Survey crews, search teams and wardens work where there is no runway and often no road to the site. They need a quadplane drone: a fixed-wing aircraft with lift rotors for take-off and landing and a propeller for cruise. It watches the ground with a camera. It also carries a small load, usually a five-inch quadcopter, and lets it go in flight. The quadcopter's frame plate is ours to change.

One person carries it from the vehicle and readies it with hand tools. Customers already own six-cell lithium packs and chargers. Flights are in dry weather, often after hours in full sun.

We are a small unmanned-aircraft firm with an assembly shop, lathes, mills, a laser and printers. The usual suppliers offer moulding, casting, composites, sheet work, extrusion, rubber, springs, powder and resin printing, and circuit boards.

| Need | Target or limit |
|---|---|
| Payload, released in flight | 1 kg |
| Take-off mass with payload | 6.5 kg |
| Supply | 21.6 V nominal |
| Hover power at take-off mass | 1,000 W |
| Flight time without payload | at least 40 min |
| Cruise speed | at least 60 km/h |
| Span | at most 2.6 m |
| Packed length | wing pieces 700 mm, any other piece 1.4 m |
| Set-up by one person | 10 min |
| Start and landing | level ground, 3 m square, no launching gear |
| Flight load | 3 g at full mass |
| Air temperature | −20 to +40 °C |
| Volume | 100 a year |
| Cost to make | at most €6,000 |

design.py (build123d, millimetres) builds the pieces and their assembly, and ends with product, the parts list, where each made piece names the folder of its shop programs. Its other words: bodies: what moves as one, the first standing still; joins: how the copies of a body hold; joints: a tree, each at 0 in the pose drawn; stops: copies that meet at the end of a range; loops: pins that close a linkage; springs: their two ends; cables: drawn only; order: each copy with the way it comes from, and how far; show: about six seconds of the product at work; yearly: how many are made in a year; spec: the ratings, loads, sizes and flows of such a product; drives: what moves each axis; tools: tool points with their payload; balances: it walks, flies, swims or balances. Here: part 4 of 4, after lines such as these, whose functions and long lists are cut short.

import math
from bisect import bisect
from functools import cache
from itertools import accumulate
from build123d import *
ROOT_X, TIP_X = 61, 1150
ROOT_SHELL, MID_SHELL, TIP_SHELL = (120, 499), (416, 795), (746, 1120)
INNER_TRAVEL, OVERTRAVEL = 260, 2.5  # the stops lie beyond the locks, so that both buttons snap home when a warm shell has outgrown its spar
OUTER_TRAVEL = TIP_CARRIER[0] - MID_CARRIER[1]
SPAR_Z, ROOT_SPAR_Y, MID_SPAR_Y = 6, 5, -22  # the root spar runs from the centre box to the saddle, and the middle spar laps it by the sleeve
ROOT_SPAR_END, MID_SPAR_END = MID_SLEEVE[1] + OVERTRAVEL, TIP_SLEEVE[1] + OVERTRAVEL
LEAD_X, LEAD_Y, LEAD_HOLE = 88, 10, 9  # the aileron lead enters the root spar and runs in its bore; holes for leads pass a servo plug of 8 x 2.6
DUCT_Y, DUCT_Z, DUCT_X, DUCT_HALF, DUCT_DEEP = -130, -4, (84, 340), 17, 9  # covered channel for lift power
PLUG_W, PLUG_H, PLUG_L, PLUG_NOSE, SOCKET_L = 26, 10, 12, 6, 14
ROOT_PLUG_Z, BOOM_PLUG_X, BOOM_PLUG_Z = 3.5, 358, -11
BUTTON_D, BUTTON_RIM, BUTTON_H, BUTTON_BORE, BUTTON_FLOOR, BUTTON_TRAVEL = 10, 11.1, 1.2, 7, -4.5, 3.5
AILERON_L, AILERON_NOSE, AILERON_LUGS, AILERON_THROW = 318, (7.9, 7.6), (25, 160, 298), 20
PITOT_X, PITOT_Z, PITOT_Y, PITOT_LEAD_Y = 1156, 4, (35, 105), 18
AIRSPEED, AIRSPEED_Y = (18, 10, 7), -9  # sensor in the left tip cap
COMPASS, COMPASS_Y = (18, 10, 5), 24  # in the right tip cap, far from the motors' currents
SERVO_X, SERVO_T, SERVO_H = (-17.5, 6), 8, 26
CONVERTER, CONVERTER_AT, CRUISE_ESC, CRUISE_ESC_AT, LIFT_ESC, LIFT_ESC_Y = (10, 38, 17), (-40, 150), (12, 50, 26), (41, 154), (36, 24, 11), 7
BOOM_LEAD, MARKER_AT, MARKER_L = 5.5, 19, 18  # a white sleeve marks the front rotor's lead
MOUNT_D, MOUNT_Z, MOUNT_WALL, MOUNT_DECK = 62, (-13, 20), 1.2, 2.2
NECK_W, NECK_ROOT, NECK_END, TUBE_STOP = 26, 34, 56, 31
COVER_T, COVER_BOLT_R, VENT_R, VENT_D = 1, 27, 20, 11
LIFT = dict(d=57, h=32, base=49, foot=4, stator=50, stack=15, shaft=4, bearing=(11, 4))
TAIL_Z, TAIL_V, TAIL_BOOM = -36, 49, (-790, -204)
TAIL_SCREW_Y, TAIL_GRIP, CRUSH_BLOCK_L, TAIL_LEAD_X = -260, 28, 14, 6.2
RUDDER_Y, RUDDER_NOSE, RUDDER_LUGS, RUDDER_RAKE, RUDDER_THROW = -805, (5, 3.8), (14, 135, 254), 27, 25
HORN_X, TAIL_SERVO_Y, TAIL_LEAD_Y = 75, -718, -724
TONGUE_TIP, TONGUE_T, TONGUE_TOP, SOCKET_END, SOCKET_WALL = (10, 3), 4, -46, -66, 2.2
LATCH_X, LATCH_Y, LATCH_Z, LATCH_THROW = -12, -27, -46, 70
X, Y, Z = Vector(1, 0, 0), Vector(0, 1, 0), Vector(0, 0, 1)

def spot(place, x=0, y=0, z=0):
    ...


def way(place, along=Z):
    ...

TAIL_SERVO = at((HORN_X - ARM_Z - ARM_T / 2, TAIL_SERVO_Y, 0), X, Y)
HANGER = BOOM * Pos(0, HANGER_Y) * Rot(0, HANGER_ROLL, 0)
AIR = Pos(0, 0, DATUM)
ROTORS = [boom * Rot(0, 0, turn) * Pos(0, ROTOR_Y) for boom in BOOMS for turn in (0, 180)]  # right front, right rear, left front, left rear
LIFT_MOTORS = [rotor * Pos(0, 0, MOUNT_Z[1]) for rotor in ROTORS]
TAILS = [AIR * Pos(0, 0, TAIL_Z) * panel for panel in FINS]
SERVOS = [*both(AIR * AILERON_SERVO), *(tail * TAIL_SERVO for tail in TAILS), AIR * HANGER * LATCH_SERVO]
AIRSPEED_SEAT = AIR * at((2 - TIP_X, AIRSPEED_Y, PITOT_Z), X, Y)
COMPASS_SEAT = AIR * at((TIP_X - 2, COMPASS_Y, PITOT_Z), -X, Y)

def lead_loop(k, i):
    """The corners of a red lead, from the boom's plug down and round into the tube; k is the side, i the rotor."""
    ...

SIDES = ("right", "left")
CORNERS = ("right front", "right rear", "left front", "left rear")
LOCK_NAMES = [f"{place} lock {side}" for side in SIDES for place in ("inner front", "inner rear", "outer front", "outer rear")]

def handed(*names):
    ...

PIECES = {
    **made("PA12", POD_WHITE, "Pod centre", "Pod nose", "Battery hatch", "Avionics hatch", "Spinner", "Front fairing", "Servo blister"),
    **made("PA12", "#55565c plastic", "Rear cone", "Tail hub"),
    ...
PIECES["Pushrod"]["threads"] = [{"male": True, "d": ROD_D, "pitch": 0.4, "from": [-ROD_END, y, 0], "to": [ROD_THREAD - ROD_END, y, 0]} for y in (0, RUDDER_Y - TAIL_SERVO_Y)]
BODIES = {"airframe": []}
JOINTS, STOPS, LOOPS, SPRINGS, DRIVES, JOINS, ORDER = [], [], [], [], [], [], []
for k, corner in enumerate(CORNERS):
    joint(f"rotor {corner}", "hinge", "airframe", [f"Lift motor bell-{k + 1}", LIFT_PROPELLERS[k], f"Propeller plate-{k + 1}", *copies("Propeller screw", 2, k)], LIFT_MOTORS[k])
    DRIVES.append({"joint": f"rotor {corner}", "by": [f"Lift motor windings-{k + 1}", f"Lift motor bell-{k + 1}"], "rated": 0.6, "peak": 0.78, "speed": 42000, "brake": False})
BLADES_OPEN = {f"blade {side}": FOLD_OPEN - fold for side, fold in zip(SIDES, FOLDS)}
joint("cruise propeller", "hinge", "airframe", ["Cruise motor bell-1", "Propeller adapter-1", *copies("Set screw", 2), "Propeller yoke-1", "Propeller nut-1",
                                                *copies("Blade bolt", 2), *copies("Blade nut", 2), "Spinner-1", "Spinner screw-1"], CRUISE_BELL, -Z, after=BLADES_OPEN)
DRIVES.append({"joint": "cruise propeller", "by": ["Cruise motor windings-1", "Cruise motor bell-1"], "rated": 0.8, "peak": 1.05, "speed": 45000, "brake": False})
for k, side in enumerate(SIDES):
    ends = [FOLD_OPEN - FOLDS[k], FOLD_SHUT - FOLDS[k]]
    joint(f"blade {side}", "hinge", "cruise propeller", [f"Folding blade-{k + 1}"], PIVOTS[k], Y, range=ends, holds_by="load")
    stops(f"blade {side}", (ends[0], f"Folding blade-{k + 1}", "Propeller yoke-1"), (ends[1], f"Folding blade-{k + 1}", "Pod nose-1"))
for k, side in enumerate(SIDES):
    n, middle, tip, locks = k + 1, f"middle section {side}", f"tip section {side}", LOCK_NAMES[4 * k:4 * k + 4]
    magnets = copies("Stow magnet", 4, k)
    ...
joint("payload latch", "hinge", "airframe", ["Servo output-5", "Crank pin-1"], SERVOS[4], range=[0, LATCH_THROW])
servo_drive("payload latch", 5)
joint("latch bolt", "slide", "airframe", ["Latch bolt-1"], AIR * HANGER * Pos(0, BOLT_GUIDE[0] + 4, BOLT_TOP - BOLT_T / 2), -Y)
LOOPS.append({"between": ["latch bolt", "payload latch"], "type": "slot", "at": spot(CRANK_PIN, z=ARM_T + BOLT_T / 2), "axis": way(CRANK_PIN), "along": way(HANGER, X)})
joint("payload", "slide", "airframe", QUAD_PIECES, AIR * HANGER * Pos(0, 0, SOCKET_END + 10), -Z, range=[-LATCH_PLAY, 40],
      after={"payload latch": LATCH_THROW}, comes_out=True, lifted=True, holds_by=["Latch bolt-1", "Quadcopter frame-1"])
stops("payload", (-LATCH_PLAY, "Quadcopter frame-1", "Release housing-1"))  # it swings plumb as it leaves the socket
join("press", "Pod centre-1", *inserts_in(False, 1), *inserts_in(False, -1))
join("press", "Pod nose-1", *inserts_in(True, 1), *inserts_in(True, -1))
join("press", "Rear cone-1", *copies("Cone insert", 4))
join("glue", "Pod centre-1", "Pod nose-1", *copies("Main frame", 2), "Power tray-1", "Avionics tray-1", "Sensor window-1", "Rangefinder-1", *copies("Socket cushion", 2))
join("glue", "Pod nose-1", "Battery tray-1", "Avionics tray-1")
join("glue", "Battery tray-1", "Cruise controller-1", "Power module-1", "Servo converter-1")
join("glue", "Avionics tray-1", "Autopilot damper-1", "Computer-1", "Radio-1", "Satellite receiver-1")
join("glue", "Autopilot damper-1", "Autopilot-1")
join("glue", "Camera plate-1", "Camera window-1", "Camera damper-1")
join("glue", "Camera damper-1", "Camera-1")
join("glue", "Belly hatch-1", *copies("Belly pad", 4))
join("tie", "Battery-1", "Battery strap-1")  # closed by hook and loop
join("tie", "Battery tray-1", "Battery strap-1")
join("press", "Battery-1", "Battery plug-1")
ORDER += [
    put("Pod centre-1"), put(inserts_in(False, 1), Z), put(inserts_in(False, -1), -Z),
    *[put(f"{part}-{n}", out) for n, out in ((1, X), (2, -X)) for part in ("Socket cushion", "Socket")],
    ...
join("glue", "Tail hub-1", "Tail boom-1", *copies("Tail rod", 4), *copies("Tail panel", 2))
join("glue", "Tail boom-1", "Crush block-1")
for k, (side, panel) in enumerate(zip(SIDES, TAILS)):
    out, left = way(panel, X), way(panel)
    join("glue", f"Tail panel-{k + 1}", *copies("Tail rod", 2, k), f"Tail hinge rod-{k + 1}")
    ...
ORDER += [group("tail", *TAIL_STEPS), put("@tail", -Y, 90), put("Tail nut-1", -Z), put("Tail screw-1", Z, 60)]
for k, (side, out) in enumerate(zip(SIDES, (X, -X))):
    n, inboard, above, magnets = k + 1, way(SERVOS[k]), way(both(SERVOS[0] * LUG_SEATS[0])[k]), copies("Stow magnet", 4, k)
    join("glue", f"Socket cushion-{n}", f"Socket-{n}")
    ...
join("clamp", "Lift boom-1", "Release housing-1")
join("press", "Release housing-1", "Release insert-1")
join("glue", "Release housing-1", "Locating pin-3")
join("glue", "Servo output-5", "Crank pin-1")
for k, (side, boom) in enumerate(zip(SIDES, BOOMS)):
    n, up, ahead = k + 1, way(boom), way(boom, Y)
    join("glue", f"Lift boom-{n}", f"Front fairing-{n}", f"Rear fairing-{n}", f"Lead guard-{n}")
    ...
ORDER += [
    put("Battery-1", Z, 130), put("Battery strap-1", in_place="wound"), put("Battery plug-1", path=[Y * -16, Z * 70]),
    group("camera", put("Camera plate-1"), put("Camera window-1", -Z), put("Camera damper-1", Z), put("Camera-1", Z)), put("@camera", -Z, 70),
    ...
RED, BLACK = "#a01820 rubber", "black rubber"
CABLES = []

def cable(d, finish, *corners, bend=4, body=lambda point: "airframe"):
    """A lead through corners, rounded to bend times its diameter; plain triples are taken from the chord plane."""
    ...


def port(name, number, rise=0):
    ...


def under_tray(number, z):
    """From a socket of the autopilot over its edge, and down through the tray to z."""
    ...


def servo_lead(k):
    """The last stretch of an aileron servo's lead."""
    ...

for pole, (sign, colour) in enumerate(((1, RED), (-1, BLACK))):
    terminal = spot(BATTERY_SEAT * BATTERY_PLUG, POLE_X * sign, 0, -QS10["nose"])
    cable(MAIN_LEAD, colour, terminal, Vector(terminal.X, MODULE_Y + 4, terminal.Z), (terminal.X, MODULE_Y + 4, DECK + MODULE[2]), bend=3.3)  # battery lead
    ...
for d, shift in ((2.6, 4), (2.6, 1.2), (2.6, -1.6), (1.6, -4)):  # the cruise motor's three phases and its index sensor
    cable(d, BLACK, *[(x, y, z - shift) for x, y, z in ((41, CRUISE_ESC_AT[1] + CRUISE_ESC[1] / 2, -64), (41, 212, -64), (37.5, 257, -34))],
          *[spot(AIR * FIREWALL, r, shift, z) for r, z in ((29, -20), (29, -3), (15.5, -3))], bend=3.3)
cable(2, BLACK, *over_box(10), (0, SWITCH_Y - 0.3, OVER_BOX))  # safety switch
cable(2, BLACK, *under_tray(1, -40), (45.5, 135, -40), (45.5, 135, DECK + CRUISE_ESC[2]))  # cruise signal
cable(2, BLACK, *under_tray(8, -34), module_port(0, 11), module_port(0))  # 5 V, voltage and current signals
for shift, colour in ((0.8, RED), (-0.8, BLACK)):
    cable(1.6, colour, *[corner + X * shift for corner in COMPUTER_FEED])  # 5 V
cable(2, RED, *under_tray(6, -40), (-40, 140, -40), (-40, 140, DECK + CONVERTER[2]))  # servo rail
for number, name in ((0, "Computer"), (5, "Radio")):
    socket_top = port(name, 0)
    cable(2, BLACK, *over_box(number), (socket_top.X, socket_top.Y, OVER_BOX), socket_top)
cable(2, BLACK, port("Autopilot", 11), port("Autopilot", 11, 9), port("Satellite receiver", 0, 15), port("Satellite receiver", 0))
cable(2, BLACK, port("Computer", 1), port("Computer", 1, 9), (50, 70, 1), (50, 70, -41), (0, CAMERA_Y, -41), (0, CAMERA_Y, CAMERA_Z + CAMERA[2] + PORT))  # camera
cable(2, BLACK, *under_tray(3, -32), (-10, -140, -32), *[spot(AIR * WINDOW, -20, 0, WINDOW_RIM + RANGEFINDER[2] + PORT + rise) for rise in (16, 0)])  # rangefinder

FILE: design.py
for k, (side, s) in enumerate(zip(SIDES, (1, -1))):
    cable(2, BLACK, *under_tray(2 + 5 * k, TAIL_Z), (s * TAIL_LEAD_X, -110, TAIL_Z), (s * TAIL_LEAD_X, TAIL_SCREW_Y - 20, TAIL_Z), spot(TAILS[k], 1.5, TAIL_LEAD_Y),
          spot(TAILS[k], TAIL_SERVO.position.X - SERVO_H, TAIL_LEAD_Y))
    cable(2.5, BLACK, port("Autopilot", 4 + 5 * k), port("Autopilot", 4 + 5 * k, 10.5), (s * 20, DUCT_Y, 6.5), (s * (ROOT_X - SOCKET_L), DUCT_Y, 6.5))  # wing signals
    for d, colour, y in ((4.8, RED, 2.6), (4.8, BLACK, -2.6), (3, BLACK, -7)):  # in the channel: two cores of 6 mm2, and the signals
        cable(d, colour, *[(s * x, DUCT_Y + y, z) for x, z in ((ROOT_X + PLUG_L, ROOT_PLUG_Z), (DUCT_X[0], ROOT_PLUG_Z), (106, -8.8), (BOOM_PLUG_X - SOCKET_L, -8.8))])
    # The aileron lead is a retractile coil, 12 across and 300 long when closed, which stays taut from the root spar's hole to the tip cap's post:
    # 1030 long in flight and 490 packed, when it lies in the spar's bore, clear of all stops and slides. It is drawn straight
    cable(3, BLACK, *[(s * x, y, SPAR_Z) for x, y in ((ROOT_X + PLUG_L, DUCT_Y + 9), (LEAD_X, DUCT_Y + 9), (LEAD_X, LEAD_Y), (TIP_SHELL[1] + 13, LEAD_Y), (TIP_SHELL[1] + 13, -20))], *servo_lead(k),
          body=lambda point: f"tip section {side}" if abs(point.X) > ROOT_SPAR_END else "airframe")
    for i, rotor in enumerate(ROTORS[2 * k:2 * k + 2]):
        cable(BOOM_LEAD, RED, *lead_loop(k, i), spot(rotor, 0, -NECK_ROOT), spot(rotor, 0, -13, -7), spot(rotor, 0, LIFT_ESC_Y - LIFT_ESC[1] / 2, -7),
              bend=3.3)  # two thin-walled cores of 2.5 mm2 and the signal pair in one sleeve
        cable(4.5, BLACK, *[spot(rotor * Rot(0, 0, 45), VENT_R, 0, z) for z in (MOUNT_Z[0] + LIFT_ESC[2], MOUNT_Z[1] + LIFT["foot"] + 1)])  # phase lead
for shift in (Z, -Z):  # hoses for total and static pressure
    cable(2, "clear", *[spot(AIR, -PITOT_X, y, PITOT_Z) + shift for y in (PITOT_Y[0], PITOT_LEAD_Y + 8)],
          *[spot(AIRSPEED_SEAT, AIRSPEED[0] / 2 + y, 0, AIRSPEED[2] / 2) + shift for y in (13, 0)], body=lambda point: "tip section left")
for k, (seat, size) in enumerate(((COMPASS_SEAT, COMPASS), (AIRSPEED_SEAT, AIRSPEED))):  # the tip sensors branch off the aileron leads
    cable(2, BLACK, spot(seat, -size[0] / 2, 0, size[2] / 2), *servo_lead(k), body=lambda point: f"tip section {SIDES[k]}")
cable(1.6, BLACK, (BOOM_PLUG_X + PLUG_L, DUCT_Y + 9, BOOM_PLUG_Z), (380, DUCT_Y + 9, BOOM_PLUG_Z), (420, -45, -20),
      *[spot(SERVOS[4], -8, 0, -SERVO_H - rise) for rise in (12, 0)])  # payload latch

SPIN = dict(zip((f"rotor {corner}" for corner in CORNERS), (1, -1, -1, 1)))
SLIDES = {**dict.fromkeys(handed("middle section"), INNER_TRAVEL), **dict.fromkeys(handed("tip section"), OUTER_TRAVEL)}


def controls(share):
    return {**dict.fromkeys(handed("aileron"), share * AILERON_THROW), **dict.fromkeys(handed("ruddervator"), share * RUDDER_THROW)}


product = {
    "name": "VTOL quadplane with telescoping wings",
    "yearly": 100,
    "balances": True,
    "pieces": PIECES,
    "bodies": BODIES,
    "joins": JOINS,
    "joints": JOINTS,
    "stops": STOPS,
    "loops": LOOPS,
    "springs": SPRINGS,
    "drives": DRIVES,
    "tools": [{"on": "Release housing-1", "at": spot(AIR * HANGER, z=SOCKET_END), "payload_kg": 1}],
    # Rails. 21.6 V (25.2 full), 74 A in hover and 174 A with all five motors at their peak: battery 210 A, its plug 180 A, power module 200 A with 175 A fuse, power board.
    #   5 V 5 A: power module to computer and camera (1.4 A), and to the autopilot, which feeds radio, satellite receiver and rangefinder (1.1 A in all).
    #   7.4 V 6 A: power board with 4 A fuse, servo converter, the autopilot's servo rail, five servos, compass and airspeed sensor.
    # Lift motors, 33 A each: 40 A controller in the mount; a 70 A fuse for each wing, wing feed, root plug 75 A, leads in the channel, boom plug 75 A, red lead, phase lead.
    # Cruise motor, 40 A: 60 A controller beside the battery; 50 A fuse, cruise feed, signal lead from the autopilot, phase and index sensor leads.
    # Aileron servos, compass and airspeed sensor: wing signal lead, root plug, coiled lead. Tail servos: leads in the tail boom. Payload latch: right boom plug.
    # Stop: the safety switch on the autopilot inhibits all five controllers; pulling the battery plug makes everything dead. No brakes or encoders.
    "cables": CABLES,
    "order": ORDER,
    "show": [
        {"move": {name: 1080 * hand for name, hand in SPIN.items()}, "seconds": 1.2, "steady": True},  # hover
        {"move": {**{name: 1440 * hand for name, hand in SPIN.items()}, **BLADES_OPEN}, "seconds": 0.4, "steady": True},
        {"move": {**{name: 2160 * hand for name, hand in SPIN.items()}, "cruise propeller": 720, **controls(1)}, "seconds": 0.8, "steady": True},  # transition
        {"move": {"cruise propeller": 1440, **controls(-1)}, "seconds": 0.8, "steady": True},  # cruise
        {"move": {**{name: 2880 * hand for name, hand in SPIN.items()}, "cruise propeller": 1800, **controls(0), "payload latch": LATCH_THROW}, "seconds": 0.6, "steady": True},
        {"move": {**{name: 3240 * hand for name, hand in SPIN.items()}, "payload": 40}, "seconds": 0.4, "steady": True},  # drop from the hover
        {"move": dict.fromkeys(LOCK_NAMES, BUTTON_TRAVEL), "seconds": 0.2},  # packing
        {"move": SLIDES, "seconds": 1.2},
        {"move": dict.fromkeys(SLIDES, 0), "seconds": 1},
        {"move": dict.fromkeys(LOCK_NAMES, 0), "seconds": 0.2},
    ],
    "spec": {"size": [2319, None, None], "grams": 6500, "volts": 21.6, "watts": 1000,
             "loads": [{"on": "Motor mount-1", "newtons": 36, "way": way(LIFT_MOTORS[0]), "at": LIFT_MOTORS[0].position}]},  # a rotor's full thrust
}
